Visit note: technical college, robotics workshop.

The student team wants one six-legged walking robot for a contest. We make one a year. The rules ask for legs and forbid driven wheels. The robot carries two plant pots, one on either side, along a taped line on a level, dry hall floor. It has to turn, correct its course and notice a wall ahead.

The pots are given: 150 mm across and 90 mm high under a rim of 165 to 175 mm, up to 0.3 kg each. Students put them in and take them out by hand. The robot must raise them by at least 60 mm, walk with them raised, and stand them on the floor again at the end.

Targets:
- Start field 1.1 m wide and 0.8 m deep, with everything inside it.
- 11 kg at most without pots, since one student carries it.
- 0.25 m/s or more on the straight.
- 30 minutes of walking on one charge.
- 24 V supply. Their charger has a 5.5 x 2.5 mm barrel plug, and the battery should stay in the robot while it charges.
- A teacher must be able to stop it by hand while it walks, without reaching near anything that moves.

The college has a pillar drill, a small lathe and hand tools. Students will take the robot apart often, so wearing parts should come off with keys and spanners, and spares should be catalogue items where possible.

Cost matters to a middling degree: good bought drives are fine, but tooling for one robot is not.

On our side, we are a general prototype and small-series firm. Machining, sheet work, welding, casting, moulding, printing, heat treatment, finishing and electronics are all open to us, in house or through regular suppliers.

## Design

**What the feet and the lift must carry**

1. **Load cases.** At the mass limit with both pots, the robot weighs 11.6 kg × 9.81 = 114 N. I take a hard step as 150 N on one foot. The lift carries 0.3 kg a side plus its own hangers and hoops, about 4.2 N at each lever tip.

**Six legs from two motors**

2. **One crank a side.** Two servos in each leg would make twelve. Three standing legs share 114 N, so a foot 100 mm beside its hip needs 3.8 N m, held all the time. One motor for both sides would be lighter but could not steer. I use one crank a side, driving three legs through bars.

3. **The linkage.** The middle leg hangs on a crank pin at 32 mm radius, and a 270 mm rocker from the rear rod guides its top. Front and rear legs pivot on fixed axles, and two more 270 mm links from the crank pin drive them. One link size serves all six places. All bars are 30 x 5 mm 6061.

4. **Stride.** The middle foot travels about 64 × (98 + 155) / 98 = 165 mm. With the cranks half a turn apart, that gives 0.33 m a turn, or 0.33 m/s at 60 rpm.

5. **Feet that overrun.** A corner foot travels only 124 × sin 47° = 91 mm in the same half turn, so plain feet would scrub by some 75 mm each step. Each foot is therefore a 50 mm acetal roller on a one-way needle clutch: it grips on the push and rolls forward when the body outruns it. The clutch holds 1.7 N m; 57 N at a friction of 0.6 asks 57 × 0.6 × 0.025 = 0.86 N m. A hard step asks 150 × 0.6 × 0.025 = 2.25 N m, which is too much: a larger clutch is needed, unless the tread's friction on the hall floor is measured below 0.45. Free-rolling feet would let the robot coast, so a spring presses a steel pad on each hub. About 0.08 N m gives 0.08 / 0.025 = 3.2 N at the tread.

**Keeping leg loads out of the motors and thin walls**

6. **Crank drives.** Half the weight on one crank asks 57 × 0.032 = 1.8 N m; the corner legs may ask 2.3 N m, an estimate to be tested. The 42 mm planetary motor gives 2.7 N m rated and 3.2 peak at up to 110 rpm. A hard step can throw 150 × 0.032 = 4.8 N m back at it, so its maker must allow that shock or the gearbox must grow. The roller runs 72 mm outside the motor's face, so a hard step would put 150 × 0.072 = 10.8 N m of bending on its 8 mm shaft. A separate steel crank shaft in two 6802 bearings, 25 mm apart, takes that instead. The outer bearing sees 150 × 61.6 / 25 = 370 N.

7. **Tray and cross tube.** A welded frame would still need a floor for the electrics. A folded 2 mm 5052 tray, 360 x 490 mm with 75 mm walls, is both, but it is open at the ends and wrings easily. A closed 40 x 30 x 1.5 mm tube across the floor joins the two motor plates.

8. **Corner axles.** An axle bolted only to a 2 mm wall would bend the wall. An 8 mm hardened rod crosses the tray and is bonded into a C45 stub axle at each end. The journal sees 150 × 45.1 / 97 = 70 MPa and the rod 150 × 65.1 / 50.3 = 194 MPa.

**Lifting two pots with one motor**

9. **Hoops without jaws.** The pots have rims and are loaded by hand, so an open hoop, 152 mm inside at its narrowest, carries each one by its rim. It needs no gripper.

10. **Coupled levers.** A second lift motor would add 0.4 kg and need matching. Instead, a pin in the left lever runs in a slotted fork on the right one. At level, the torque is 4.2 × (0.137 + 0.137 × 152 / 122) = 1.3 N m. The worm motor gives 3.5 N m and holds without power.

11. **Reach and level.** Lever arms of 137 mm keep the raised hangers about 9 mm outside the rear linkage. A link behind each lever forms a parallelogram and keeps its hanger upright. From 6° down to 30° up, the left tip rises 83 mm and the right one 82 mm.

**Sensing, power and stopping**

12. **Control.** Two floor sensors follow the line and one on the mast looks ahead. An inductive sensor finds each crank's home, and motor encoders keep the cranks half a turn apart. To steer, one crank parks with its pin on top while the other turns. A potentiometer reads the lift.

13. **Pins must never both be low.** Cranks in step would make the robot rear up. A sensor that saw only the 6 mm end of the pin's screw would answer over about 6 / 32 rad = 11° of a turn, too little to warn of it. So each crank carries a 1 mm steel flag of 140°, centred on its pin, and the sensor sits at 43 mm radius, outside the pin's nut. The controller stops both crank motors as soon as both sensors answer. If the robot needs 50 mm to stop, that is 50 / 330 × 360 = 55°, so the later pin stops 70 - 55 = 15° short of its lowest point. There it is already 32 × cos 15° = 31 mm down, so with the other pin stuck low the robot rears all the same. The controller must also stop both as soon as an encoder shows a crank lagging, which isn't in the design yet. Half a turn apart, the flags leave 180 - 140 = 40° between them, so normal walking does not trip this. After such a stop, as after a switch-off, the cranks find home one at a time by a flag's edge and park with the pin on top; one whose sensor answers goes first. If both answer, the crank motors stay off until a student has set the robot on a crate, feet clear, and holds the start button for five seconds. The left crank then goes to the top alone.

14. **Battery.** A 24 V, 2.4 Ah NiMH pack at 3.5 A lasts 2.4 / 3.5 = 0.69 h. It sits under the tray's front, against the weight of the lift at the rear.

15. **Stop button.** It faces up behind the mast at 315 mm above the tray's underside, over 85 mm above the legs and links, 170 mm inside the cranks and 360 mm ahead of the hoops and pots. One contact drops the motor relay; the other puts the motor bridges to sleep.

16. **Cables.** Every motor and sensor sits on the frame, so no wire crosses a moving joint. Leads are tied along both rails, the beam and one upright, and connectors are keyed.

**Making one robot without tooling**

- Tray, mast, uprights and brackets: 5052, laser-cut and folded.
- Legs, links, cranks and motor plates: 6061, laser-cut, with fits reamed or bored afterwards.
- Crank flags: 1 mm DC01 steel, laser-cut and zinc-plated.
- Levers, level links and cross beam: acetal plate, laser-cut and faced to thickness, because the levers and links run with 0.2 mm of play at each face.
- Axles, sleeves, hubs and spacers: turned. The crank shaft's journals are ground; the roller axles are hardened and ground as needle races.
- Cross tube and rails: sawn stock.
- Motor cover and battery box: printed in nylon powder.
- Bought: motors, bearings, bushes, clutches, rods, springs, sensors, switches, battery, connectors and fasteners.

**Order of assembly**

1. Press standoffs and nuts into the tray; rivet in the cross tube; bolt on mast, uprights, brackets and switch panel.
2. Nut the left stub axles to the wall, bond in the rods from the right, and close with the right stub axles.
3. Build each drive on its plate, lower it into the wall's notch, screw it to wall and tube, and fit its home sensor.
4. Fit legs with their rollers, then the links from inside outward.
5. Fit board and battery, then lift motor, levers, hangers, cross beam and rails.
6. Route and tie the wiring. Test the stop button with the feet off the floor.

For service, four screws from below free the battery. Legs and links come off after their M6 nuts and screws.

**Check against the brief**

- Six legs, no driven wheels: met, as no motor turns a roller.
- Pots: met for load (1.3 of 3.5 N m). Two screw heads stand 2.4 mm inside each hoop, so a straight 150 mm pot sits about 1 mm toward the open front.
- Lift of 60 mm: met. The hoops rise by 82 mm or more, but first close a gap of 8 mm on the left and 12 mm on the right below the rims, so the pots rise 74 and 70 mm.
- Standing pots on the floor: met with both crank pins on top. The hoop tops then come down to 82 and 78 mm, below the 90 mm rims.
- Walking with raised pots: to be tested. I estimate only some 14 mm of floor clearance in the worst stance. If the 60 mm must hold while walking, it is missed and the lift needs more stroke; the college has to say.
- Start field: met, about 935 x 680 mm of 1100 x 800 with the widest pots in.
- 11 kg: met on a sum of 9.2 kg, to be weighed. That is over my own 8 kg budget.
- 0.25 m/s: to be tested; 0.33 m/s expected at 60 rpm.
- 30 minutes: to be tested; 41 expected.
- 24 V and charging in place: met for voltage (20 × 1.2 V) and socket (5.5 x 2.5 mm). Whether the charger suits 20 NiMH cells is still to be asked.
- Line following, turning and seeing a wall: to be tested. I expect up to 5° of drift a turn, which the line sensors must correct.
- Stop by hand: button position met; stopping distance, about 50 mm, to be tested.
- Student service: partly met. Legs, links, rollers and battery come off with hand tools, but worn bushes and clutches must be pressed out of them. The bonded rods need heat to part, and the ground axles are beyond the college's machines. The robot therefore comes with a box of spares, which students can change with keys: two roller axles, two outer legs, one middle leg and two links with their bushes in, and two rollers with their clutches in. This adds to the cost, and isn't in the parts list yet.
- Cost: not costed; parts and hours must be priced before release.

Trade-offs I accept: the body tilts by up to about 7°. The lift may go fully down only with both cranks parked. The hoops cannot pick up a pot unaided. No seals are added, which suits a dry hall. Not accepted, but open: the cranks must never run in step, or the robot rears up, and the flags alone can stop them too late. The encoder check must be added, and the margin tested, before release.

design.py (build123d, millimetres) builds the pieces and their assembly, and ends with product, the parts list, where each made piece names the folder of its shop programs. Its other words: bodies: what moves as one, the first standing still; joins: how the copies of a body hold; joints: a tree, each at 0 in the pose drawn; stops: copies that meet at the end of a range; loops: pins that close a linkage; cables: drawn only; order: each copy with the way it comes from, and how far; show: about six seconds of the product at work; yearly: how many are made in a year; spec: the ratings, loads, sizes and flows of such a product; drives: what moves each axis; tools: tool points with their payload; balances: it walks, flies, swims or balances. Part 1 of 3:

FILE: design.py
"""Six-legged crank walker with two lifting hoops.

Sizes are in the chassis frame: x across, y from the front edge to the rear, z up from the tray's underside.
"""
from math import asin, cos, pi, radians, sin, sqrt, tan

from build123d import *


# ---------------------------------------------------------------- fits and holes
HOLE_M3, HOLE_M4, HOLE_M6, HOLE_M8, HOLE_M12 = 3.4, 4.5, 6.4, 8.4, 12.2
PITCH = {3: 0.5, 4: 0.7, 5: 0.8, 6: 1, 8: 1.25}
FINE = 1  # the pitch of M8 x 1 and M12 x 1
RUNNING = 0.06  # a journal under its bore
CLOSE = 0.03  # a journal under a steel-backed bush, or a shaft under its socket
SLIP = 0.1  # a spacer over its journal
PLASTIC_PRESS = 0.08  # a seat in acetal, under the part that is pressed into it
PLAY = 0.1  # end play at each face of a bush
ARM_RUNNING, ARM_PLAY = 0.1, 0.2  # running fit and end play in acetal plate, which is faced to its thickness
LEAD_IN = 0.4
EDGE = 0.3
CORNER = 2

# ---------------------------------------------------------------- tray and frame
TRAY_W, TRAY_L, TRAY_H = 360, 490, 75
SHEET, SHEET_R = 2, 4
WALL = TRAY_W / 2
ROD_INSET, ROD_Z, ROD_D, ROD_L = 12, 40, 8, 388
ROD_Y = {"front": ROD_INSET, "rear": TRAY_L - ROD_INSET}
STUB_END, STUB_FLATS, STUB_STUD = 260, 16, 6  # the stub axles on the rods' ends
STUB_NOSE, STUB_NOSE_L, STUB_SOCKET, STUB_ROOT, STUB_LEAD = 12, 9, 24, 0.5, 0.7
TUBE_W, TUBE_H, TUBE_T, TUBE_GAP = 40, 30, 1.5, 0.5  # the stiffener under the motors
RIVET_D, RIVET_HOLE, RIVETS = 4, 4.1, [(x, y) for x in (-150, -50, 50, 150) for y in (-10, 10)]
END_T, END_PLAY, END_BORE, END_BOLT, END_SCREW, END_TAP = 12, 0.1, 13, 12.5, 8, 8  # the blocks in the tube's ends
BAR_W, POST_T, POST_R = 30, 3, 6
FOOT_L, FOOT_HOLES = 52, (28, 44)  # feet of mast and uprights
MAST_H, MAST_T, MAST_R = 357, 5, 8
UPRIGHT_X, UPRIGHT_Y, UPRIGHT_H = 137, 322, 227

# ---------------------------------------------------------------- crank drives
CRANK_Y, CRANK_Z, CRANK_R = TRAY_L / 2, 80, 32
CRANK_ANGLE = {-1: 64, 1: 90}  # left and right, from rearward toward up
MOTOR_D, MOTOR_GEAR, MOTOR_CAN, MOTOR_ENCODER = 42, 50, 67, 14  # 42 mm planetary gear motor
MOTOR_SHAFT, MOTOR_FLAT, MOTOR_FLAT_L, MOTOR_SHAFT_L = 8, 7, 16, 22
MOTOR_BOSS, MOTOR_BOSS_H, MOTOR_PCD, MOTOR_TAP = 25, 2.5, 32, 8
PLATE_W, PLATE_T, PLATE_UP, PLATE_DOWN, PLATE_BORE = 60, 5, 30, 70, 25.1
PLATE_BOLTS = [(y, -36) for y in (-21, 21)]  # from the crank's axis
PLATE_SCREWS = [(y, SHEET + TUBE_H / 2 - CRANK_Z) for y in (-END_BOLT, END_BOLT)]  # into the stiffener
HOME_D, HOME_L, HOME_GAP, HOME_R = 8, 45, 1, 43  # M8 x 1 inductive sensor under each crank; it sees the crank's flag
FLAG_R, FLAG_T, FLAG_ANGLE = 49, 1, 140  # a steel sector behind each crank, centred on its pin
NOTCH_W = 44
BEARING_ID, BEARING_OD, BEARING_W, BEARING_RING = 15, 24, 5, 17.9  # 6802
HOUSING_D, HOUSING_L, HOUSING_BORE, HOUSING_PILOT, HOUSING_HOLE, KEY_HOLE = 42, 33, 21, 2, 4.3, 6
BEARING_SPAN, BEARING_FLOAT = 25, 0.2
SHAFT_HUB, SHAFT_SHOULDER, SHAFT_SOCKET, SHAFT_SCREW, SHAFT_FLAT, SHAFT_GAP = 20, 17.5, 20, 14, 14, 4
JOURNAL, CRANK_SEAT = BEARING_ID + 0.01, BEARING_ID - 0.03  # 15 k5 for the bearings, 15 f7 for spacer and crank
CRANK_T, CRANK_HUB_R, CRANK_END_R = 10, 15, 11

# ---------------------------------------------------------------- walking linkage
BAR_T, BAR_END, TOE = 5, 15, 12
LINK_L = 270  # front link, rear link and rocker are alike
LEG_UP, LEG_DOWN = 93, 124
MIDDLE_UP, MIDDLE_DOWN = 98, 155
LEG_X = 230  # the legs' inner face
BUSH_ID, BUSH_OD, BUSH_L, BUSH_FLANGE, BUSH_T = 10, 12, 7, 18, 1  # flanged plain bush: steel-backed in the legs, plastic in the links
LAYER = BUSH_L + PLAY  # from one bar to the next
PIN_FLANGE, PIN_FLANGE_T, PIN_BORE, CRANK_SCREW = 16, 2, 6.2, 45
SPACER_D, SPACER_X = 16, 200
ROLLER_D, ROLLER_W, ROLLER_EDGE, ROLLER_HUB, ROLLER_HUB_W = 50, 17, 3, 22, 18
CLUTCH_ID, CLUTCH_OD, CLUTCH_L = 6, 10, 15  # HFL0615 one-way needle clutch
RACE, AXLE_BORE, AXLE_FLANGE, AXLE_FLANGE_T = CLUTCH_ID - 0.01, 4.1, 14, 1.1  # 6 h6 for the clutch's needles
TANG_D, TANG_FLATS, TANG_L, TANG_PLAY = 8, 6, 4.5, 0.2  # keys the axle to its leg
DRAG_T, DRAG_ARM, DRAG_PLAY = 1, 16, 0.3  # a steel plate that the spring presses on the roller's hub: 0.08 N m, to stop and steer by
SPRING_OD, SPRING_ID, SPRING_L, SPRING_FREE = 10, 7, 2.7, 5.3  # 27 N, of which 0.5 mm of wear takes a fifth
CHEEK_W, CHEEK_TOP, CHEEK_SCREW, CHEEK_SPACER, FOOT_HOLE = 22, 54, 37, 10, 4.2

# ---------------------------------------------------------------- lifting levers
PIVOT_Z = 215
LEVER_OUT, LEVER_IN, LEVER_H, LEVER_T, LEVER_BOSS, LEVER_BORE = 137, 152, 16, 10, 24, 12
LEVER_ANGLE, LEVER_RANGE = -4, (-6, 30)  # the left tip above level: as drawn, on its stop, and at the top
LIFT_STOP_R, LIFT_STOP_D, LIFT_STOP_L = 30, 8, 20  # the post under the left lever
RIGHT_LEVER_IN, FORK_BOLTS = 110, (90, 103)
FORK_FROM, FORK_TO, FORK_H, FORK_TAIL, FORK_SLOT = 84, 172, 30, 14, (120, 163)
LEVEL_DROP, LEVEL_H, LEVEL_T = 16, 11, 8  # the link that keeps a hanger upright
ARM_PIN, ARM_PIN_BORE, ARM_FLANGE, ARM_FLANGE_T, ARM_EDGE = 6, 3.2, 12, 0.8, 0.2
BEAM_Y, BEAM_T, BEAM_L, BEAM_UP, BEAM_H = 532, 4, 370, 20, 16
BEAM_TABS = {-1: (46, 43), 1: (24, 24)}  # width, and depth below the pivot
TIP_OUT, TIP_UP, TIP_DOWN, TIP_NOSE, TIP_SCREWS, TIP_TAP = 12, 14, 30, (-18, -6), (8, -24), 8.5
HANGER_W, HANGER_UP, HANGER_DOWN = 10, {-1: 40, 1: TIP_UP}, 250
HOOP_R, HOOP_T, HOOP_H, HOOP_FLAT, HOOP_DROP, HOOP_SCREWS = 76, 2, 40, 14, 238, (14, -4)
HOOP_FRONT, HOOP_REAR = 88, 180  # degrees of arc
HOOP_OFF = 10  # from the hanger, to leave room for the pot's rim
RAIL_W, RAIL_H, RAIL_T, RAIL_SCREW_X = 35, 25, 2, 10
BLOCK_D, BLOCK_H, BLOCK_TAP, BLOCK_SLEEVE, INSERT_D, INSERT_L = 20, 32, 12, 12, 5, 8  # threads
WORM_L, WORM_W, WORM_H, WORM_END, WORM_CAN_D, WORM_CAN_L = 58, 40, 33, 18, 31.5, 52  # 58 x 40 worm gear motor
WORM_SHAFT_L, WORM_FLAT_L, WORM_BOSS, WORM_TAP, WORM_TAG = 15, 12, 13, 6, 10.4
WORM_HOLES = [(x, z) for z in (13, -35) for x in (-15, 15)]  # across and up from its shaft
HEAD_W, HEAD_UP, HEAD_DOWN = 68, 19, 45  # the motor upright's head
COVER_WALL, COVER_GAP, COVER_DOWN, COVER_EAR, COVER_EAR_T, COVER_LUG_H = 2.5, 1, 80, 11, 6, 18
COVER_EARS = [(x, z) for z in (10, -36) for x in (-28.5, 28.5)]
HUB_D, HUB_BOLT, HUB_SOCKET, HUB_STUB, POST_D, POST_SPIGOT = 32, 12.5, 12.5, 6, 10, 7
COUPLING_D, COUPLING_L, COUPLING_HUB, COUPLING_GAP = 15, 16, 5, 0.5  # Oldham coupling between hub and potentiometer
POT_D, POT_DEPTH, POT_BUSH, POT_BUSH_L, POT_TAB, POT_LUG = 16.5, 8.5, 7, 7, 7.8, 17.5
POT_SHAFT, POT_SHAFT_L, POT_FLAT, POT_FLAT_L = 6, 15, 4.5, 7

# ---------------------------------------------------------------- sensors and electrics
SENSOR_L, SENSOR_D, SENSOR_T, SENSOR_HOLES, SENSOR_STUB = 31, 20, 10.8, 25.4, 4
FLOOR_SENSOR_X, FLOOR_SENSOR_Y, FLOOR_SENSOR_DROP = 122, 38, 37
BRACKET_W, BRACKET_FOOT, BRACKET_DROP, BRACKET_HOLE = 42, 28, 50, 18
MAST_SENSOR_X, MAST_SENSOR_Z, MAST_SENSOR_Y, MAST_BOLT = 35, 255, 16, 14
PANEL_W, PANEL_H, PANEL_FOOT, PANEL_BOLT_X, SWITCH_Z = 150, 36, 28, 66, 20
START_X, CHARGE_X, MAIN_X, MAIN_TABS = -40, 0, 40, 9.5
STOP_AT, STOP_HOLE, STOP_TABS = (30, 50, 315), 16.2, (8.8, 13.3)  # the stop button faces up behind the mast's top
STOP_W, STOP_X, STOP_LEG, STOP_NECK, STOP_PAD = 26, 6, 82, 12, 30  # its bracket
MAST_CLIPS, MAST_CLIP_W, MAST_CLIP_T, MAST_CLIP_BORE = (190, 110), 16, 1.5, 5
BATTERY_L, BATTERY_W, BATTERY_H, CELL_R = 148, 54, 30, 7.5  # twenty AA cells lying along y, in two layers
BATTERY_AT, PAD_T, PAD_SQUEEZE = (15, 88), 3, 0.9  # under the tray's front, against the weight of the lift
BOX_WALL, BOX_GAP, BOX_EAR, BOX_EAR_T, BOX_EAR_X, BOX_NOTCH, BOX_VENTS = 2, 0.4, 16, 4, 50, 16, 7
GROMMET_AT, GROMMET_HOLE, GROMMET_BORE, GROMMET_D, GROMMET_T, GROMMET_L, GROMMET_BARB = (130, 92), 16, 13.4, 19, 1.6, 8, 0.4
BOARD_L, BOARD_W, BOARD_T, BOARD_AT, BOARD_INSET = 130, 96, 1.6, (50, 128), 5
STANDOFF, STANDOFF_D, CLINCH_HOLE = 12, 4.2, 5.4  # pressed into the tray, flush below
SOCKETS = {  # reference: kind, and its place on the board
    "J1": ("Battery socket", 26, 40), "J13": ("Switch socket", 46, 40),
    "J2": ("Power socket", -44, 40), "J3": ("Power socket", 4, 40), "J4": ("Lift socket", -20, 40),
    "J5": ("Encoder socket", -48, 5), "J6": ("Encoder socket", -30, 5), "J7": ("Angle socket", -13, 5),
    "J8": ("Button socket", -1, 5), "J9": ("Stop socket", 50, -16), "J14": ("Sensor socket", 12, 5), "J15": ("Sensor socket", 26, 5),
    "J10": ("Sensor socket", -14, -41), "J11": ("Sensor socket", 6, -41), "J12": ("Sensor socket", 26, -41),
}
SOCKET_SIZES = {  # series, poles, pitch, and length, width and height with the plug; only like circuits share a kind
    "Battery socket": ("XT30", 2, 5, 10.2, 5.2, 21), "Switch socket": ("JST VH", 4, 3.96, 15.8, 8.5, 16.5),
    "Power socket": ("JST VH", 2, 3.96, 7.9, 8.5, 16.5), "Lift socket": ("JST XH", 2, 2.5, 7.4, 5.75, 9.8),
    "Sensor socket": ("JST XH", 3, 2.5, 9.9, 5.75, 9.8), "Encoder socket": ("JST XH", 4, 2.5, 12.4, 5.75, 9.8),
    "Stop socket": ("JST XH", 5, 2.5, 14.9, 5.75, 9.8), "Button socket": ("JST PH", 2, 2, 5.9, 4.5, 8), "Angle socket": ("JST PH", 3, 2, 7.9, 4.5, 8),
}
SOCKET_PINS, EMPTY_POLES = {"XT30": 1.8, "JST VH": 1.7}, {"J9": 3, "J13": 2}
LEAD_D, POWER_D, WIRE_D = 4, 2.2, 1.6  # sensor lead, 0.75 mm2 and 0.25 mm2 wire
FRONT_COIL, COIL_PITCH = (-86, 118, 55), 4.6  # spare lead: x, y, radius
REAR_COIL, INNER_COIL, OUTER_COIL = (30, 416), 58, 67
PLUG_D, PLUG_L = 11, 52
TIE_W, TIE_T, TIE_ROOM = 4.8, 1.2, 4.6
HANK_W, HANK_H = 11, 26.5  # a hank of lead, as its tie holds it
CLIP_AT, CLIP_W, CLIP_T, CLIP_HOLE = (166, 84), 10, 1.2, 10  # under the tray
UPRIGHT_TIES, RAIL_TIES, BEAM_TIES = (140, 185), (360, 405), (-70, 70)

# ---------------------------------------------------------------- standard fasteners
CAP_HEAD = {3: (5.5, 2.5), 4: (7, 3), 6: (10, 5)}  # ISO 4762: head, key
PAN_HEAD = {3: (5.6, 2.4), 4: (8, 3.1)}  # ISO 7045: head, height
NUT_FLATS = {3: 5.5, 4: 7, 6: 10, 8: 13, 12: 18}
LOCK_NUT = {3: (2.4, 4), 4: (3.2, 5), 6: (5.2, 7)}  # ISO 10511: hexagon, whole height
FLANGE_NUT = (10, 0.8, 4.6)  # M4: flange, its edge, whole height
THIN_NUT = {8: 4, 12: 6}  # ISO 4035
WASHER = {3: (3.2, 9, 0.8), 4: (4.3, 12, 1), 6: (6.4, 18, 1.6)}  # ISO 7093, large
WASHER_T = {d: sizes[2] for d, sizes in WASHER.items()}

# ---------------------------------------------------------------- sizes that follow
MOTOR_X = WALL - SHEET - PLATE_T  # the gear motor's face
HOUSING_END = WALL - SHEET + HOUSING_L
LEG_IN = LEG_X - BUSH_T - PLAY  # the face that a leg's bush runs against
CRANK_OUT = LEG_IN - BUSH_T  # the crank's outer face, behind a shim
SHAFT_X = MOTOR_X + SHAFT_GAP
SHAFT_L, HUB_TO = CRANK_OUT - SHAFT_X, HOUSING_END - BEARING_W - SHAFT_X
HUB_FROM = HUB_TO + BEARING_W - BEARING_SPAN  # the crank shaft's hub lies between its two bearings
KEY_Z = SHAFT_X + SHAFT_SCREW - (WALL - SHEET)
LEG_OUT = LEG_X + BAR_T
ROLLER_X = LEG_OUT + AXLE_FLANGE_T + ROLLER_HUB_W / 2
DRAG_Z = AXLE_FLANGE_T + ROLLER_HUB_W  # from the leg's face
AXLE_L = DRAG_Z + DRAG_T + SPRING_L
CHEEK_Z = AXLE_L + WASHER_T[4]
LAYER_END = [LEG_IN + (n + 1) * LAYER + PLAY for n in range(3)]  # where a journal ends behind one, two and three bars
HOME_X = CRANK_OUT - CRANK_T - FLAG_T - HOME_GAP  # the home sensor's face
HOME_HOLE = (0, -HOME_R)
TUBE_L, END_W, END_H = 2 * (MOTOR_X - TUBE_GAP), TUBE_W - 2 * (TUBE_T + END_PLAY), TUBE_H - 2 * (TUBE_T + END_PLAY)
END_SCREWS = [(x * (MOTOR_X - END_T / 2), y, z * END_SCREW) for x in (-1, 1) for y in (-1, 1) for z in (-1, 1)]  # x, side, z from the tube's axis
ARM_GAP = ARM_FLANGE_T + ARM_PLAY
LEVEL_Y = BEAM_Y - ARM_GAP - LEVEL_T / 2  # middle planes of the level link, tip block and lever
TIP_Y = LEVEL_Y - LEVEL_T / 2 - ARM_GAP - LEVER_T / 2
LEVER_Y = TIP_Y - ARM_GAP - LEVER_T
HUB_Y = TRAY_L + 1
HUB_T, HUB_L = LEVER_Y - LEVER_T / 2 - HUB_Y, LEVER_Y + LEVER_T / 2 - HUB_Y
COUPLING_SCREWS = (COUPLING_HUB / 2, COUPLING_L - COUPLING_HUB / 2)
LIFT_STOP = Vector(LIFT_STOP_R, -(LEVER_H + LIFT_STOP_D) / 2).rotate(Axis.Z, LEVER_RANGE[0])  # outward and up from the pivot
REAR_FACE = TRAY_L - POST_T  # the front face of the rear uprights
COVER_W, COVER_D, COVER_UP = WORM_W + 2 * (COVER_GAP + COVER_WALL), WORM_H + COVER_GAP + COVER_WALL, WORM_END + COVER_GAP + COVER_WALL
RAIL_Y, RAIL_MIDDLE = UPRIGHT_Y - BLOCK_D, UPRIGHT_H + RAIL_T - RAIL_H / 2
RAIL_END = {-1: REAR_FACE - COVER_D - 0.5, 1: TRAY_L}
RAIL_SCREW_Y = {-1: (UPRIGHT_Y - BLOCK_D / 2, REAR_FACE - COVER_D - BLOCK_D / 2), 1: (UPRIGHT_Y - BLOCK_D / 2, REAR_FACE - BLOCK_D / 2)}
BOX_L, BOX_W, BOX_H = BATTERY_L + 2 * (BOX_GAP + BOX_WALL), BATTERY_W + 2 * (BOX_GAP + BOX_WALL), PAD_T - PAD_SQUEEZE + BATTERY_H + BOX_WALL
BOX_EARS = [(x * BOX_EAR_X, y * (BOX_W + BOX_EAR) / 2) for x in (-1, 1) for y in (-1, 1)]
MAST_BOLTS = (MAST_SENSOR_Z - MAST_BOLT, MAST_SENSOR_Z + MAST_BOLT)
BOARD_HOLES = [(x * (BOARD_L / 2 - BOARD_INSET), y * (BOARD_W / 2 - BOARD_INSET)) for x in (-1, 1) for y in (-1, 1)]
MOTOR_HOLES = [(MOTOR_PCD / 2 * cos(radians(a)), MOTOR_PCD / 2 * sin(radians(a))) for a in range(45, 360, 90)]
POSTS = [(0, 0, 1), *[(s * UPRIGHT_X, y, way) for y, way in ((UPRIGHT_Y, 1), (TRAY_L, -1)) for s in (-1, 1)]]  # x, y, the way its foot points
FLOOR_HOLES_M4 = [
    *[(x, y + way * hole) for x, y, way in POSTS for hole in FOOT_HOLES],
    *[(s * FLOOR_SENSOR_X + x * MAST_BOLT, FLOOR_SENSOR_Y - BRACKET_HOLE) for s in (-1, 1) for x in (-1, 1)],
    *[(s * PANEL_BOLT_X, TRAY_L - BRACKET_HOLE) for s in (-1, 1)],
    *[(s * (CLIP_AT[0] - CLIP_HOLE), CLIP_AT[1]) for s in (-1, 1)],
]
FRONT_TIE = (FRONT_COIL[0], FRONT_COIL[1] - FRONT_COIL[2])
BEAM_HOLES = [
    (UPRIGHT_X, 0, LEVER_BORE), (-UPRIGHT_X, 0, POT_BUSH + 0.3), (-UPRIGHT_X, POT_TAB, 3),
    *[(s * UPRIGHT_X, -LEVEL_DROP, ARM_PIN) for s in (-1, 1)],
    *[(x - UPRIGHT_X, z, POST_SPIGOT) for x, z in WORM_HOLES[2:]],
]
LEFT_LEVER_HOLES = [(0, LEVER_BORE), (LEVER_OUT, ARM_PIN), (-LEVER_IN, ARM_PIN), (-HUB_BOLT, HOLE_M3), (HUB_BOLT, HOLE_M3)]
RIGHT_LEVER_HOLES = [(0, LEVER_BORE), (LEVER_OUT, ARM_PIN), *[(-r, HOLE_M4) for r in FORK_BOLTS]]
HANGER_HOLES = [*TIP_SCREWS, *[z - HOOP_DROP for z in HOOP_SCREWS]]
MOTOR_PLUG = (0, -8, -MOTOR_GEAR - MOTOR_CAN - MOTOR_ENCODER - 4.5)  # the mouth of its six-way plug
UP = (Align.CENTER, Align.CENTER, Align.MIN)
DOWN = (Align.CENTER, Align.CENTER, Align.MAX)


# ================================================================ shared features
def folded(corners, thickness, radius):
    """The section of folded sheet whose middle line runs through the corners."""
    with BuildSketch() as section:
        with BuildLine():
            FilletPolyline(*corners, radius=radius + thickness / 2)
        trace(line_width=thickness)
    return section.sketch


def angle_section(foot, height, thickness, radius):
    """An L in the YZ plane: its heel at the origin, the foot along y, the leg up z."""
    half = thickness / 2
    return Plane.YZ * folded([(foot, half), (half, half), (half, height)], thickness, radius)


def drilled(d, depth, core, core_depth):
    """A blind reamed or tapped hole below z = 0, ending in the drill's point."""
    point = core / 2 / tan(radians(59))
    with BuildPart() as hole:
        with BuildSketch(Plane.XZ):
            Polygon((0, 0), (0, -core_depth - point), (core / 2, -core_depth), (core / 2, -depth), (d / 2, -depth), (d / 2, 0), align=None)
        revolve(axis=Axis.Z)
    return hole.part


def tapped(d, depth):
    return drilled(d, depth, d - PITCH[d], depth + 2 * PITCH[d])


def sleeve(journal, bore, length, flange, flange_t, running=RUNNING):
    """A flanged pivot sleeve; the flange's outer face lies on z = 0."""
    with BuildPart() as part:
        Cylinder(flange / 2, flange_t, align=UP)
        Cylinder((journal - running) / 2, flange_t + length, align=UP)
        chamfer(part.edges().group_by(Axis.Z)[-1] + part.edges().group_by(Axis.Z)[0], EDGE)
        Hole(bore / 2)
    return part.part


def ring(outside, bore, length, edge=0):
    with BuildPart() as part:
        Cylinder(outside / 2, length, align=UP)
        if edge:
            chamfer(part.edges().filter_by(GeomType.CIRCLE), edge)
        Hole(bore / 2)
    return part.part


def flat_bar(start, end, seats, mouth):
    """A 30 x 5 bar along x, with reamed seats for bushes that enter from -z through a chamfer of the size mouth."""
    with BuildPart() as bar:
        with BuildSketch():
            with Locations(((start + end) / 2, 0)):
                RectangleRounded(end - start, BAR_W, CORNER)
        extrude(amount=BAR_T / 2, both=True)
        with Locations(*[Location((x, 0, -BAR_T / 2), (180, 0, 0)) for x in seats]):
            CounterSinkHole(BUSH_OD / 2, BUSH_OD / 2 + mouth, counter_sink_angle=90)
    return bar.part


def post(height, holes, thickness=POST_T, radius=POST_R):
    """An upright with a folded foot; holes are (height, d)."""
    with BuildPart() as part:
        extrude(angle_section(FOOT_L, height, thickness, radius), amount=BAR_W / 2, both=True)
        fillet(part.edges().filter_by(Axis.Y).group_by(Axis.Z)[-1], 1)
        with Locations(*[(0, y) for y in FOOT_HOLES]):
            Hole(HOLE_M4 / 2)
        for z, d in holes:
            with Locations(Plane.XZ * Pos(0, z)):
                Hole(d / 2)
    return part.part


# ================================================================ frame
def make_tray():
    half = SHEET / 2
    side = WALL - half
    with BuildPart() as tray:
        extrude(Plane.XZ * folded([(-side, TRAY_H), (-side, half), (side, half), (side, TRAY_H)], SHEET, SHEET_R), amount=TRAY_L, dir=(0, 1, 0))
        with BuildSketch(Plane.YZ):
            with Locations((CRANK_Y, CRANK_Z)):
                Circle(NOTCH_W / 2)  # the bearing housing drops in here
            with Locations(*[(y, ROD_Z) for y in ROD_Y.values()]):
                Circle(HOLE_M12 / 2)
            with Locations((CRANK_Y, CRANK_Z - HOME_R)):
                Circle(HOLE_M8 / 2)  # for the home sensor
            with Locations(*[(CRANK_Y + y, CRANK_Z + z) for y, z in PLATE_BOLTS + PLATE_SCREWS]):
                Circle(HOLE_M4 / 2)
        extrude(amount=WALL, both=True, mode=Mode.SUBTRACT)
        fillet(tray.edges().filter_by(Axis.X).group_by(Axis.Z)[-1], CORNER)
        with Locations(*FLOOR_HOLES_M4):
            Hole(HOLE_M4 / 2)
        for (x, y), holes, d in (((0, CRANK_Y), RIVETS, RIVET_HOLE), (BOARD_AT, BOARD_HOLES, STANDOFF_D), (BATTERY_AT, BOX_EARS, CLINCH_HOLE)):
            with Locations(*[(x + across, y + along) for across, along in holes]):
                Hole(d / 2)
        with Locations(GROMMET_AT):
            Hole(GROMMET_HOLE / 2)
        with Locations(FRONT_TIE):
            with GridLocations(0, HANK_W + TIE_T, 1, 2):
                Hole(HOLE_M6 / 2)  # for the tie round the front hank
    return tray.part


def make_stiffener():
    """A closed tube from one motor plate to the other, which keeps the open tray from wringing."""
    with BuildPart() as tube:
        with BuildSketch(Plane.YZ):
            Rectangle(TUBE_W, TUBE_H)
            Rectangle(TUBE_W - 2 * TUBE_T, TUBE_H - 2 * TUBE_T, mode=Mode.SUBTRACT)
        extrude(amount=TUBE_L / 2, both=True)
        with Locations(*RIVETS):
            Cylinder(RIVET_HOLE / 2, TUBE_H, align=DOWN, mode=Mode.SUBTRACT)
        with Locations(*[Plane.XZ * Pos(x, z) for x, side, z in END_SCREWS if side > 0]):
            Hole(HOLE_M4 / 2)
    return tube.part


def make_stiffener_end():
    with BuildPart() as block:
        with BuildSketch():
            RectangleRounded(END_W, END_H, CORNER)
        extrude(amount=END_T / 2, both=True)
        Hole(END_BORE / 2)
        with Locations((-END_BOLT, 0), (END_BOLT, 0)):
            Hole(4 / 2)
        with Locations(*[Location((x * END_W / 2, y * END_SCREW), (0, x * 90, 0)) for x in (-1, 1) for y in (-1, 1)]):
            add(tapped(4, END_TAP), mode=Mode.SUBTRACT)
    return block.part


def stub_axle(journal_end):
    """z runs outward from the wall. The rod and the solid journal carry the leg's bending, and neither thread does."""
    collar = SPACER_X - WALL
    with BuildPart() as axle:
        Cylinder((BUSH_ID - CLOSE) / 2, journal_end - WALL, align=UP)
        chamfer(axle.edges().group_by(Axis.Z)[-1], EDGE)
        Cylinder(STUB_STUD / 2, STUB_END - WALL, align=UP)
        Cylinder(STUB_NOSE / 2, STUB_NOSE_L, align=DOWN)
        rims = axle.edges().filter_by(GeomType.CIRCLE).group_by(Axis.Z)
        chamfer(rims[0] + rims[-1], STUB_LEAD)
        with BuildSketch():
            RegularPolygon(STUB_FLATS / 2, 6, major_radius=False)
        extrude(amount=collar)
        fillet(axle.edges().filter_by(GeomType.CIRCLE).filter_by_position(Axis.Z, collar - EDGE, collar + EDGE), STUB_ROOT)
        with Locations(Location((0, 0, -STUB_NOSE_L), (180, 0, 0))):
            add(drilled(ROD_D + CLOSE, STUB_SOCKET, ROD_D - 0.2, STUB_SOCKET + 1), mode=Mode.SUBTRACT)
            CounterSinkHole(ROD_D / 2, ROD_D / 2 + EDGE, depth=1, counter_sink_angle=90)
    return axle.part


def make_front_stub_axle():
    return stub_axle(LAYER_END[0])


def make_rear_stub_axle():
    return stub_axle(LAYER_END[1])


def make_mast():
    return post(MAST_H - SHEET, [(z - SHEET, HOLE_M4) for z in MAST_BOLTS], MAST_T, MAST_R)


def make_upright():
    return post(UPRIGHT_H - SHEET, [(PIVOT_Z - SHEET, HOLE_M6)])


def make_motor_upright():
    face = Plane.XZ.shift_origin((0, 0, PIVOT_Z - SHEET))
    with BuildPart() as upright:
        add(post(PIVOT_Z - SHEET, []))
        with BuildSketch(face):
            with Locations((0, (HEAD_UP - HEAD_DOWN) / 2)):
                RectangleRounded(HEAD_W, HEAD_UP + HEAD_DOWN, 2 * CORNER)
        extrude(amount=-POST_T)
        with Locations(face):
            Hole(WORM_BOSS / 2 + 0.5)
            with Locations(*WORM_HOLES, LIFT_STOP):
                Hole(HOLE_M4 / 2)
            with Locations(*COVER_EARS):
                Hole(HOLE_M3 / 2)
    return upright.part


def make_floor_bracket():
    with BuildPart() as bracket:
        extrude(angle_section(BRACKET_FOOT, BRACKET_DROP, SHEET, SHEET_R), amount=BRACKET_W / 2, both=True)
        fillet(bracket.edges().filter_by(Axis.Y).group_by(Axis.Z)[-1], 2 * CORNER)
        with Locations(*[(s * MAST_BOLT, BRACKET_HOLE) for s in (-1, 1)]):
            Hole(HOLE_M4 / 2)
        with Locations(*[Plane.XZ * Pos(s * SENSOR_HOLES / 2, FLOOR_SENSOR_DROP) for s in (-1, 1)]):
            Hole(HOLE_M3 / 2)
    return bracket.part


def make_mast_bracket():
    with BuildPart() as bracket:
        extrude(angle_section(MAST_SENSOR_X + BAR_W / 2, BRACKET_FOOT, SHEET, SHEET_R), amount=BRACKET_W / 2, both=True)
        fillet(bracket.edges().filter_by(Axis.Y).group_by(Axis.Z)[-1], 2 * CORNER)
        with Locations(*[(s * MAST_BOLT, MAST_SENSOR_X) for s in (-1, 1)]):
            Hole(HOLE_M4 / 2)
        with Locations(*[Plane.XZ * Pos(s * SENSOR_HOLES / 2, MAST_SENSOR_Y) for s in (-1, 1)]):
            Hole(HOLE_M3 / 2)
    return bracket.part


def make_switch_panel():
    with BuildPart() as panel:
        extrude(angle_section(PANEL_FOOT, PANEL_H, SHEET, SHEET_R), amount=PANEL_W / 2, both=True)
        fillet(panel.edges().filter_by(Axis.Y).group_by(Axis.Z)[-1], 2 * CORNER)
        with Locations(*[(s * PANEL_BOLT_X, BRACKET_HOLE) for s in (-1, 1)]):
            Hole(HOLE_M4 / 2)
        with Locations(*[Plane.XZ * Pos(-x, SWITCH_Z) for x in (START_X, CHARGE_X, MAIN_X)]):
            Hole(HOLE_M12 / 2)  # for 12 mm panel switches and the charging socket
    return panel.part


def make_stop_bracket():
    """Its leg lies on the mast's back. The shelf, on z = 0, leans aside to the button."""
    x, y, half = STOP_X - STOP_AT[0], STOP_AT[1] - MAST_T - SHEET, STOP_W / 2
    with BuildPart() as bracket:
        extrude(angle_section(STOP_NECK, STOP_LEG, POST_T, POST_R), amount=half, both=True)
        fillet(bracket.edges().filter_by(Axis.Y).group_by(Axis.Z)[-1], CORNER)
        with BuildSketch():
            Polygon((-half, STOP_NECK), (half, STOP_NECK), (x + half, y), (x - half, y), align=None)
            with Locations((x, y)):
                Circle(STOP_PAD / 2)
        extrude(amount=POST_T)
        with Locations((x, y)):
            Hole(STOP_HOLE / 2)  # for a 16 mm panel switch
        with Locations(*[Plane.XZ * Pos(STOP_X, STOP_AT[2] - z) for z in MAST_BOLTS]):
            Hole(HOLE_M4 / 2)
    return bracket.part


def make_battery_box():
    """Its rim lies on z = 0, against the tray's underside."""
    with BuildPart() as box:
        Box(BOX_L, BOX_W, BOX_H, align=DOWN)
        fillet(box.edges().filter_by(Axis.Z) + box.edges().group_by(Axis.Z)[0], CORNER)
        with BuildSketch():
            with GridLocations(2 * BOX_EAR_X, 0, 2, 1):
                RectangleRounded(BOX_EAR, BOX_W + 2 * BOX_EAR, CORNER)
        extrude(amount=-BOX_EAR_T)
        Box(BOX_L - 2 * BOX_WALL, BOX_W - 2 * BOX_WALL, BOX_H - BOX_WALL, align=DOWN, mode=Mode.SUBTRACT)
        with Locations((BOX_L / 2, 0)):  # for the pack's lead
            Box(BOX_NOTCH, BOX_NOTCH, BOX_NOTCH, align=DOWN, mode=Mode.SUBTRACT)
        with BuildSketch():
            with GridLocations(BATTERY_L / (BOX_VENTS + 1), 0, BOX_VENTS, 1):
                SlotOverall(0.6 * BOX_W, 2 * BOX_WALL + 2, rotation=90)
        extrude(amount=-BOX_H, mode=Mode.SUBTRACT)
        with Locations(*BOX_EARS):
            Hole(HOLE_M4 / 2)
    return box.part


def make_battery_pad():
    with BuildPart() as pad:
        with BuildSketch():
            RectangleRounded(BATTERY_L - 2 * CELL_R, BATTERY_W - 6, 2 * CORNER)
        extrude(amount=PAD_T)
    return pad.part


def make_control_board():
    with BuildPart() as board:
        with BuildSketch():
            Rectangle(BOARD_L, BOARD_W)
        extrude(amount=BOARD_T)
        with Locations(*BOARD_HOLES):
            Hole(3.2 / 2)
        for kind, x, y in SOCKETS.values():
            series, count, pitch = SOCKET_SIZES[kind][:3]
            if series in SOCKET_PINS:
                with Locations(*[(x + pitch * (n - (count - 1) / 2), y) for n in range(count)]):
                    Hole(SOCKET_PINS[series] / 2)  # the power sockets' pins
    return board.part


# ================================================================ crank drives
def make_motor_plate():
    with BuildPart() as plate:
        with BuildSketch() as outline:
            side = [(TUBE_W / 2, -PLATE_DOWN), (PLATE_W / 2, -CRANK_R), (PLATE_W / 2, PLATE_UP)]
            Polygon(*side, *[(-x, y) for x, y in side[::-1]], align=None)
            fillet(outline.vertices(), 2 * CORNER)
        extrude(amount=PLATE_T)
        with Locations((0, 0, PLATE_T)):  # centres the motor's boss and the housing's pilot
            CounterSinkHole(PLATE_BORE / 2, PLATE_BORE / 2 + LEAD_IN, counter_sink_angle=90)
        with Locations(*MOTOR_HOLES, *PLATE_BOLTS, *PLATE_SCREWS):
            Hole(HOLE_M4 / 2)
        with Locations(HOME_HOLE):
            Hole(HOME_D / 2)
    return plate.part


def make_bearing_housing():
    with BuildPart() as housing:
        Cylinder(HOUSING_D / 2, HOUSING_L, align=UP)
        Cylinder((PLATE_BORE - RUNNING) / 2, HOUSING_PILOT, align=DOWN)
        rims = housing.edges().filter_by(GeomType.CIRCLE).group_by(Axis.Z)
        chamfer(rims[0] + rims[-1], LEAD_IN)
        Hole(HOUSING_BORE / 2)
        with Locations((0, 0, HOUSING_L)):  # 24 H7 for two 6802 bearings
            CounterSinkHole(BEARING_OD / 2, BEARING_OD / 2 + EDGE, depth=BEARING_SPAN + BEARING_W + BEARING_FLOAT, counter_sink_angle=90)
        with Locations(Plane.YZ * Pos(0, KEY_Z)):  # for the key of the shaft's set screw
            Cylinder(KEY_HOLE / 2, HOUSING_D, align=UP, mode=Mode.SUBTRACT)
        with Locations(*MOTOR_HOLES):
            Hole(HOUSING_HOLE / 2)
    return housing.part


def make_crank_shaft(journal=JOURNAL, seat=CRANK_SEAT):
    with BuildPart() as shaft:
        with Locations((0, 0, HUB_FROM)):
            Cylinder(SHAFT_HUB / 2, HUB_TO - HUB_FROM, align=UP)
        chamfer(shaft.edges().filter_by(GeomType.CIRCLE), (SHAFT_HUB - SHAFT_SHOULDER) / 2)  # it bears on the inner rings only
        Cylinder(journal / 2, HUB_TO + BEARING_W, align=UP)
        Cylinder(seat / 2, SHAFT_L, align=UP)
        rims = shaft.edges().filter_by(GeomType.CIRCLE).group_by(Axis.Z)
        chamfer(rims[0] + rims[-1], LEAD_IN)
        with Locations(Rotation(180, 0, 0)):  # 8 H7 for the gear motor's shaft
            CounterSinkHole(MOTOR_SHAFT / 2, MOTOR_SHAFT / 2 + LEAD_IN, depth=SHAFT_SOCKET, counter_sink_angle=90)
        Hole((MOTOR_SHAFT - 0.2) / 2)  # it is drilled right through
        with Locations(Plane.YZ * Pos(0, SHAFT_SCREW)):
            Cylinder(5 / 2, SHAFT_HUB, align=UP, mode=Mode.SUBTRACT)
        with Locations((SHAFT_FLAT - BEARING_ID / 2, 0, SHAFT_L)):
            Box(BEARING_ID, BEARING_ID, CRANK_T, align=(Align.MIN, Align.CENTER, Align.MAX), mode=Mode.SUBTRACT)
    return shaft.part


def make_crank_spacer():
    return ring(SHAFT_SHOULDER, BEARING_ID + SLIP, CRANK_OUT - CRANK_T - FLAG_T - HOUSING_END)


def make_crank_flag():
    """It lies on the crank's inner face, under the pin's nut, and shows the home sensor that the pin is low."""
    reach = 2 * FLAG_R
    rise = reach * tan(radians(FLAG_ANGLE / 2))
    with BuildPart() as flag:
        with BuildSketch():
            Circle(FLAG_R)
            Polygon((0, 0), (reach, -rise), (reach, rise), align=None, mode=Mode.INTERSECT)
            Circle(CRANK_HUB_R)
        extrude(amount=FLAG_T)
        corners = flag.edges().filter_by(Axis.Z).group_by(Axis.Y)
        fillet(corners[0] + corners[-1], CORNER)
        Hole((BEARING_ID + SLIP) / 2)
        with Locations((CRANK_R, 0)):
            Hole(HOLE_M6 / 2)
    return flag.part


def make_crank():
    lean = asin((CRANK_HUB_R - CRANK_END_R) / CRANK_R)
    hub, end = Vector(sin(lean), cos(lean)) * CRANK_HUB_R, Vector(sin(lean), cos(lean)) * CRANK_END_R + Vector(CRANK_R, 0)
    with BuildPart() as crank:
        with BuildSketch():
            Circle(CRANK_HUB_R)
            with Locations((CRANK_R, 0)):
                Circle(CRANK_END_R)
            Polygon((hub.X, -hub.Y), (end.X, -end.Y), (end.X, end.Y), (hub.X, hub.Y), align=None)
        extrude(amount=CRANK_T)
        with Locations(Rotation(180, 0, 0)):
            CounterSinkHole(BEARING_ID / 2, BEARING_ID / 2 + LEAD_IN, counter_sink_angle=90)
        with Locations((CRANK_R, 0)):
            Hole(PIN_BORE / 2)
        with Locations(Plane.YZ * Pos(0, CRANK_T / 2)):
            Cylinder(5 / 2, CRANK_HUB_R + 1, align=DOWN, mode=Mode.SUBTRACT)
    return crank.part


# ================================================================ walking linkage
def leg_holes(up, down):
    return [(-up, PIN_BORE), (down - CHEEK_SCREW, FOOT_HOLE)]


def leg_bar(up, down):
    with BuildPart() as bar:
        add(flat_bar(-up - BAR_END, down + TOE, [0], BUSH_T))
        for x, d in leg_holes(up, down):
            with Locations((x, 0)):
                Hole(d / 2)
        with BuildSketch():
            with Locations((down, 0)):  # takes the roller axle's tang
                Circle((TANG_D + TANG_PLAY) / 2)
                Rectangle(2 * TANG_D, TANG_FLATS + TANG_PLAY, mode=Mode.INTERSECT)
        extrude(amount=BAR_T, both=True, mode=Mode.SUBTRACT)
    return bar.part


def make_outer_leg():
    return leg_bar(LEG_UP, LEG_DOWN)


def make_middle_leg():
    return leg_bar(MIDDLE_UP, MIDDLE_DOWN)


def make_link():
    return flat_bar(-BAR_END, LINK_L + BAR_END, [0, LINK_L], LEAD_IN)


def make_short_pivot_sleeve():
    return sleeve(BUSH_ID, PIN_BORE, LAYER_END[1] - LEG_OUT, PIN_FLANGE, PIN_FLANGE_T)


def make_long_pivot_sleeve():
    return sleeve(BUSH_ID, PIN_BORE, LAYER_END[2] - LEG_OUT, PIN_FLANGE, PIN_FLANGE_T)


def make_crank_pin_sleeve():
    return sleeve(BUSH_ID, PIN_BORE, LAYER_END[2] - CRANK_OUT, PIN_FLANGE, PIN_FLANGE_T, CLOSE)


def make_leg_spacer():
    """Its end at +z lies on the stub axle's collar, clear of the root's radius."""
    with BuildPart() as spacer:
        add(ring(SPACER_D, BUSH_ID + SLIP, LEG_IN - SPACER_X, EDGE))
        chamfer(spacer.edges().group_by(Axis.Z)[-1].sort_by(SortBy.RADIUS)[0], STUB_ROOT)
    return spacer.part


def make_link_spacer():
    return ring(SPACER_D, BUSH_ID + SLIP, LAYER + BUSH_T, EDGE)


def make_roller():
    with BuildPart() as roller:
        Cylinder(ROLLER_D / 2, ROLLER_W)
        fillet(roller.edges().filter_by(GeomType.CIRCLE), ROLLER_EDGE)
        Cylinder(ROLLER_HUB / 2, ROLLER_HUB_W)
        with Locations((0, 0, ROLLER_HUB_W / 2)):  # the clutch's knurled cup presses in
            CounterSinkHole((CLUTCH_OD - PLASTIC_PRESS) / 2, CLUTCH_OD / 2 + LEAD_IN, counter_sink_angle=90)
    return roller.part


def make_roller_axle(race=RACE, flats=TANG_FLATS):
    """z runs outward from the leg's face."""
    with BuildPart() as axle:
        with BuildSketch():
            Circle(TANG_D / 2)
            Rectangle(2 * TANG_D, flats, mode=Mode.INTERSECT)
        extrude(amount=-TANG_L)
        Cylinder(AXLE_FLANGE / 2, AXLE_FLANGE_T, align=UP)
        Cylinder(race / 2, AXLE_L, align=UP)
        chamfer(axle.edges().group_by(Axis.Z)[-1], ARM_EDGE + (race - RACE) / 2)
        Hole(AXLE_BORE / 2)
    return axle.part


def make_drag_pad():
    """It floats on the axle, and its arm round the cheek's spacer keeps it from turning."""
    with BuildPart() as pad:
        with BuildSketch():
            Circle(ROLLER_HUB / 2)
            with Locations((-CHEEK_SCREW / 2, 0)):
                SlotCenterToCenter(CHEEK_SCREW, DRAG_ARM)
        extrude(amount=DRAG_T)
        Hole((CLUTCH_ID + DRAG_PLAY) / 2)
        with Locations((-CHEEK_SCREW, 0)):
            Hole((CHEEK_SPACER + DRAG_PLAY) / 2)
    return pad.part


def make_cheek_spacer():
    return ring(CHEEK_SPACER, FOOT_HOLE, CHEEK_Z, EDGE)


def make_cheek():
    with BuildPart() as cheek:
        with BuildSketch():
            with Locations(((TOE - CHEEK_TOP) / 2, 0)):
                RectangleRounded(CHEEK_TOP + TOE, CHEEK_W, CORNER)
        extrude(amount=SHEET)
        with Locations((0, 0), (-CHEEK_SCREW, 0)):
            Hole(FOOT_HOLE / 2)
    return cheek.part


# ================================================================ lifting levers
def rail(side):
    """A white channel, open downward; its back lies on z = 0 and it runs along y from 0."""
    with BuildPart() as part:
        with BuildSketch(Plane.XZ):
            Rectangle(RAIL_W, RAIL_H, align=(Align.CENTER, Align.MAX))
            with Locations((0, -RAIL_T)):
                Rectangle(RAIL_W - 2 * RAIL_T, RAIL_H, align=(Align.CENTER, Align.MAX), mode=Mode.SUBTRACT)
        extrude(amount=RAIL_Y - RAIL_END[side])
        with Locations(*[(x * RAIL_SCREW_X, y - RAIL_Y) for x in (-1, 1) for y in RAIL_SCREW_Y[side]]):
            Hole(HOLE_M4 / 2)
    return part.part


def make_left_rail():
    return rail(-1)


def make_right_rail():
    return rail(1)


def make_rail_block():
    with BuildPart() as block:
        Box(BAR_W, BLOCK_D, BLOCK_H, align=DOWN)
        with Locations(Plane.XZ * Pos(0, PIVOT_Z - UPRIGHT_H)):
            Hole((BLOCK_SLEEVE + SLIP) / 2)
        with Locations((-RAIL_SCREW_X, 0), (RAIL_SCREW_X, 0)):
            add(tapped(4, BLOCK_TAP), mode=Mode.SUBTRACT)
    return block.part


def make_motor_cover():
    """y is up from the lever's pivot; z runs forward from the upright's face."""
    top = UPRIGHT_H - PIVOT_Z
    with BuildPart() as cover:
        with Locations((0, (COVER_UP - COVER_DOWN) / 2)):
            Box(COVER_W, COVER_UP + COVER_DOWN, COVER_D, align=UP)
        fillet(cover.edges().filter_by(Axis.Y).group_by(Axis.Z)[-1], CORNER)
        with Locations(*COVER_EARS):
            Box(COVER_EAR + 1, COVER_EAR, COVER_EAR_T, align=UP)
        with Locations((0, top, COVER_D)):  # the left rail ends on this lug
            Box(BAR_W, COVER_LUG_H, BLOCK_D, align=(Align.CENTER, Align.MAX, Align.MIN))
        with Locations((0, COVER_UP - COVER_WALL)):
            Box(COVER_W - 2 * COVER_WALL, COVER_UP + COVER_DOWN, COVER_D - COVER_WALL, align=(Align.CENTER, Align.MAX, Align.MIN), mode=Mode.SUBTRACT)
        with Locations(*COVER_EARS):
            Hole(HOLE_M3 / 2)
        with Locations(*[Location((s * RAIL_SCREW_X, top, COVER_D + BLOCK_D / 2), (-90, 0, 0)) for s in (-1, 1)]):
            Hole(INSERT_D / 2, BLOCK_TAP)
    return cover.part


def make_cross_beam():
    """x across, y up from the levers' pivots."""
    with BuildPart() as beam:
        with BuildSketch() as outline:
            with Locations((0, BEAM_UP - BEAM_H / 2)):
                Rectangle(BEAM_L, BEAM_H)
            for side, (width, depth) in BEAM_TABS.items():
                with Locations((side * UPRIGHT_X, BEAM_UP)):
                    Rectangle(width, BEAM_UP + depth, align=(Align.CENTER, Align.MAX))
            fillet(outline.vertices(), CORNER)
        extrude(amount=BEAM_T / 2, both=True)
        for x, y, d in BEAM_HOLES:
            with Locations((x, y)):
                Hole(d / 2)
    return beam.part


def lever(inner, holes):
    """x runs outward from the pivot."""
    with BuildPart() as part:
        with BuildSketch() as outline:
            with Locations((-inner, 0)):
                Rectangle(inner + LEVER_OUT, LEVER_H, align=(Align.MIN, Align.CENTER))
            fillet(outline.vertices().group_by(Axis.X)[0], CORNER)
            with Locations((LEVER_OUT, 0)):
                Circle(LEVER_H / 2)
            Circle(LEVER_BOSS / 2)
        extrude(amount=LEVER_T / 2, both=True)
        for x, d in holes:
            with Locations((x, 0)):
                Hole(d / 2)
    return part.part


def make_left_lever():
    return lever(LEVER_IN + LEVER_H / 2, LEFT_LEVER_HOLES)


def make_right_lever():
    return lever(RIGHT_LEVER_IN, RIGHT_LEVER_HOLES)


def make_fork():
    """x runs inward from the right lever's pivot."""
    near, far = FORK_SLOT
    crown = [(FORK_FROM, FORK_TAIL / 2), (near - 8, FORK_TAIL / 2), (near + 8, FORK_H / 2), (far - 12, FORK_H / 2), (FORK_TO, FORK_TAIL / 2)]
    with BuildPart() as fork:
        with BuildSketch() as outline:
            Polygon(*[(x, -y) for x, y in crown], *crown[::-1], align=None)
            fillet(outline.vertices(), 2 * CORNER)
            with Locations(((near + far) / 2, 0)):
                SlotCenterToCenter(far - near, ARM_PIN + 0.2, mode=Mode.SUBTRACT)
        extrude(amount=LEVER_T / 2, both=True)
        with Locations(*[(r, 0) for r in FORK_BOLTS]):
            Hole(HOLE_M4 / 2)
    return fork.part


def make_level_link():
    with BuildPart() as link:
        with BuildSketch():
            with Locations((LEVER_OUT / 2, 0)):
                SlotCenterToCenter(LEVER_OUT, LEVEL_H)
        extrude(amount=LEVEL_T / 2, both=True)
        with Locations((0, 0), (LEVER_OUT, 0)):
            Hole(ARM_PIN / 2)
    return link.part


def make_tip_block():
    """x outward and y up from the lever's tip."""
    with BuildPart() as block:
        with BuildSketch() as outline:
            Polygon((TIP_OUT, TIP_UP), (-3, TIP_UP), TIP_NOSE, (-3, -TIP_DOWN), (TIP_OUT, -TIP_DOWN), align=None)
            fillet(outline.vertices(), CORNER)
        extrude(amount=LEVER_T / 2, both=True)
        with Locations((0, 0), (0, -LEVEL_DROP)):
            Hole(ARM_PIN / 2)
        with Locations(*[Location((TIP_OUT, y), (0, 90, 0)) for y in TIP_SCREWS]):
            add(tapped(3, TIP_TAP), mode=Mode.SUBTRACT)
    return block.part


def hanger(side):
    """x runs up from the lever's tip."""
    with BuildPart() as bar:
        with BuildSketch():
            with Locations(((HANGER_UP[side] - HANGER_DOWN) / 2, 0)):
                RectangleRounded(HANGER_UP[side] + HANGER_DOWN, HANGER_W, CORNER)
        extrude(amount=BAR_T)
        with Locations(*[(x, 0) for x in HANGER_HOLES]):
            Hole(HOLE_M3 / 2)
    return bar.part


def make_left_hanger():
    return hanger(-1)


def make_right_hanger():
    return hanger(1)


def hoop(side):
    """A rolled band whose flat back lies on z = 0; x is up, and the band curls toward +z."""
    middle = HOOP_R + HOOP_T / 2
    arcs = (HOOP_FRONT, HOOP_REAR)[::side]
    with BuildPart() as band:
        with BuildSketch(Plane.YZ):
            with BuildLine():
                Line((-HOOP_FLAT / 2, HOOP_T / 2), (HOOP_FLAT / 2, HOOP_T / 2))
                CenterArc((HOOP_FLAT / 2, HOOP_R + HOOP_T), middle, -90, arcs[0])
                CenterArc((-HOOP_FLAT / 2, HOOP_R + HOOP_T), middle, -90, -arcs[1])
            trace(line_width=HOOP_T)
        extrude(amount=HOOP_H / 2, both=True)
        tips = band.faces().sort_by(SortBy.AREA).filter_by(lambda face: abs(face.area - HOOP_H * HOOP_T) < 0.1)
        fillet([edge for tip in tips for edge in tip.edges() if edge.length < 2 * HOOP_T], 2 * CORNER)
        with Locations(*[(x, 0, HOOP_T) for x in HOOP_SCREWS]):
            Hole(HOLE_M3 / 2, 2 * HOOP_T)
    return band.part


def make_left_hoop():
    return hoop(-1)


def make_right_hoop():
    return hoop(1)


def make_lever_hub():
    with BuildPart() as hub:
        Cylinder(HUB_D / 2, HUB_T, align=UP)
        Cylinder((LEVER_BORE - RUNNING) / 2, HUB_L, align=UP)
        chamfer(hub.edges().group_by(Axis.Z)[0] + hub.edges().group_by(Axis.Z)[-1], LEAD_IN)
        Cylinder((POT_SHAFT - CLOSE) / 2, HUB_L + HUB_STUB, align=UP)  # for the coupling
        chamfer(hub.edges().group_by(Axis.Z)[-1], LEAD_IN)
        with Locations(Rotation(180, 0, 0)):  # 8 H7 for the worm motor's shaft
            add(drilled(MOTOR_SHAFT, HUB_SOCKET, MOTOR_SHAFT - 0.2, HUB_SOCKET + 1), mode=Mode.SUBTRACT)
            CounterSinkHole(MOTOR_SHAFT / 2, MOTOR_SHAFT / 2 + LEAD_IN, depth=1, counter_sink_angle=90)
        with Locations((0, -HUB_BOLT), (0, HUB_BOLT)):
            Hole(3 / 2)
        with Locations(Plane.YZ * Pos(0, HUB_T / 2)):
            Cylinder(4 / 2, HUB_D, align=UP, mode=Mode.SUBTRACT)
    return hub.part

def make_lever_axle():
    collar = LEVER_Y - LEVER_T / 2 - ARM_PLAY - TRAY_L
    return sleeve(LEVER_BORE, PIN_BORE, BEAM_Y + BEAM_T - TRAY_L - collar, SPACER_D, collar, ARM_RUNNING)


def make_lever_spacer():
    return ring(SPACER_D - 1, LEVER_BORE + SLIP, BEAM_Y - LEVER_Y - LEVER_T / 2 - ARM_PLAY)


def make_beam_post():
    return sleeve(POST_SPIGOT, FOOT_HOLE, BEAM_T, POST_D, BEAM_Y - TRAY_L)


def arm_sleeve(link, host):
    """Pressed through a plate below z = 0, with a journal for a link above: its screw clamps steel only"""
    with BuildPart() as part:
        Cylinder((ARM_PIN + PLASTIC_PRESS) / 2, host, align=DOWN)
        Cylinder(ARM_FLANGE / 2, ARM_FLANGE_T, align=UP)
        Cylinder((ARM_PIN - ARM_RUNNING) / 2, ARM_GAP + link + ARM_PLAY, align=UP)
        chamfer(part.edges().group_by(Axis.Z)[-1] + part.edges().group_by(Axis.Z)[0], ARM_EDGE)
        Hole(ARM_PIN_BORE / 2)
    return part.part


def make_lever_sleeve():
    return arm_sleeve(LEVER_T, LEVER_T)


def make_level_sleeve():
    return arm_sleeve(LEVEL_T, LEVER_T)


def make_beam_sleeve():
    return arm_sleeve(LEVEL_T, BEAM_T)


# ================================================================ bought parts
def make_cap_screw(d, length):
    head, key = CAP_HEAD[d]
    with BuildPart() as screw:
        Cylinder(head / 2, d, align=UP)
        chamfer(screw.edges().group_by(Axis.Z)[-1], d / 12)
        Cylinder(d / 2, length, align=DOWN)
        chamfer(screw.edges().group_by(Axis.Z)[0], d / 10)
        with BuildSketch(Plane.XY.offset(d)):
            RegularPolygon(key / 2, 6, major_radius=False)
        extrude(amount=-0.55 * d, mode=Mode.SUBTRACT)
    return screw.part


def make_pan_screw(d, length):
    head, height = PAN_HEAD[d]
    with BuildPart() as screw:
        Cylinder(head / 2, height, align=UP)
        fillet(screw.edges().group_by(Axis.Z)[-1], height / 2)
        Cylinder(d / 2, length, align=DOWN)
        chamfer(screw.edges().group_by(Axis.Z)[0], d / 10)
        with BuildSketch(Plane.XY.offset(height)):
            Rectangle(d, d / 5)
            Rectangle(d / 5, d)
        extrude(amount=-0.6 * height, mode=Mode.SUBTRACT)
    return screw.part


def make_set_screw(d, length):
    with BuildPart() as screw:
        Cylinder(d / 2, length, align=DOWN)
        chamfer(screw.edges().group_by(Axis.Z)[0], d / 8)
        with BuildSketch():
            RegularPolygon(d / 4, 6, major_radius=False)
        extrude(amount=-d / 2, mode=Mode.SUBTRACT)
    return screw.part


def make_nut(d, flats, height, whole=0):
    """A hexagon nut; with whole, a lock nut of that height."""
    with BuildPart() as nut:
        with BuildSketch():
            RegularPolygon(flats / 2, 6, major_radius=False)
        extrude(amount=height)
        if whole:
            Cylinder(0.47 * flats, whole, align=UP)
            chamfer(nut.edges().group_by(Axis.Z)[-1], flats / 16)
        Hole(d / 2)
    return nut.part


def make_lock_nut(d):
    return make_nut(d, NUT_FLATS[d], *LOCK_NUT[d])


def make_thin_nut(d):
    return make_nut(d, NUT_FLATS[d], THIN_NUT[d])


def make_flange_nut():
    # the teeth under its flange are left off
    flange, edge, height = FLANGE_NUT
    with BuildPart() as nut:
        add(make_nut(4, NUT_FLATS[4], height))
        add(ring(flange, 4, edge))
    return nut.part


def make_washer(bore, outside, thickness):
    return ring(outside, bore, thickness)


def make_insert_m4():
    with BuildPart() as insert:
        Cylinder(INSERT_D / 2, INSERT_L, align=DOWN)
        Hole(4 / 2)
    return insert.part


def make_clinch_nut():
    with BuildPart() as nut:
        Cylinder(7.9 / 2, 2, align=UP)
        Cylinder(CLINCH_HOLE / 2, 0.9, align=DOWN)
        Hole(4 / 2)
    return nut.part


def make_blind_rivet():
    """As set through tray and tube, with the stub of its mandrel."""
    shank, back = RIVET_D / 2, -SHEET - TUBE_T
    with BuildPart() as rivet:
        with BuildSketch(Plane.XZ):
            with BuildLine():
                Polyline((4.2, 0.6), (4.2, 0), (shank, 0), (shank, back))
                ThreePointArc((shank, back), (2.9, back - 2), (shank, back - RIVET_D))
                Polyline((shank, back - RIVET_D), (0, back - RIVET_D), (0, 0.5), (1.2, 0.5), (1.2, 1.7))
                ThreePointArc((1.2, 1.7), (2.7, 1.4), (4.2, 0.6))
            make_face()
        revolve(axis=Axis.Z)
    return rivet.part


def make_grommet():
    """It snaps in from above, and its slits let the barb give."""
    bore, hole, head = GROMMET_BORE / 2, GROMMET_HOLE / 2, GROMMET_D / 2
    with BuildPart() as grommet:
        with BuildSketch(Plane.XZ):
            Polygon(
                (bore, SHEET + GROMMET_T), (bore, SHEET - GROMMET_L), (hole - GROMMET_BARB, SHEET - GROMMET_L), (hole + GROMMET_BARB, 0), (hole, 0),
                (hole, SHEET), (head, SHEET), (head, SHEET + GROMMET_T), align=None)
        revolve(axis=Axis.Z)
        fillet(grommet.edges().group_by(Axis.Z)[-1], GROMMET_T / 2)
        with Locations((0, 0, SHEET)):
            with PolarLocations(0, 3, angular_range=180):
                Box(GROMMET_D, 1, GROMMET_L, align=DOWN, mode=Mode.SUBTRACT)
    return grommet.part


def make_cross_rod():
    with BuildPart() as rod:
        Cylinder(ROD_D / 2, ROD_L)
        chamfer(rod.edges().filter_by(GeomType.CIRCLE), 0.5)
    return rod.part


def make_bush():
    with BuildPart() as bush:
        Cylinder(BUSH_OD / 2, BUSH_L - BUSH_T, align=DOWN)
        chamfer(bush.edges().group_by(Axis.Z)[0], EDGE)
        Cylinder(BUSH_FLANGE / 2, BUSH_T, align=UP)
        Hole(BUSH_ID / 2)
    return bush.part


def make_bearing_inner():
    return ring(BEARING_RING, BEARING_ID, BEARING_W)


def make_bearing_outer():
    return ring(BEARING_OD, BEARING_RING + 0.2, BEARING_W, EDGE)


def make_roller_clutch():
    return ring(CLUTCH_OD, CLUTCH_ID, CLUTCH_L, EDGE)
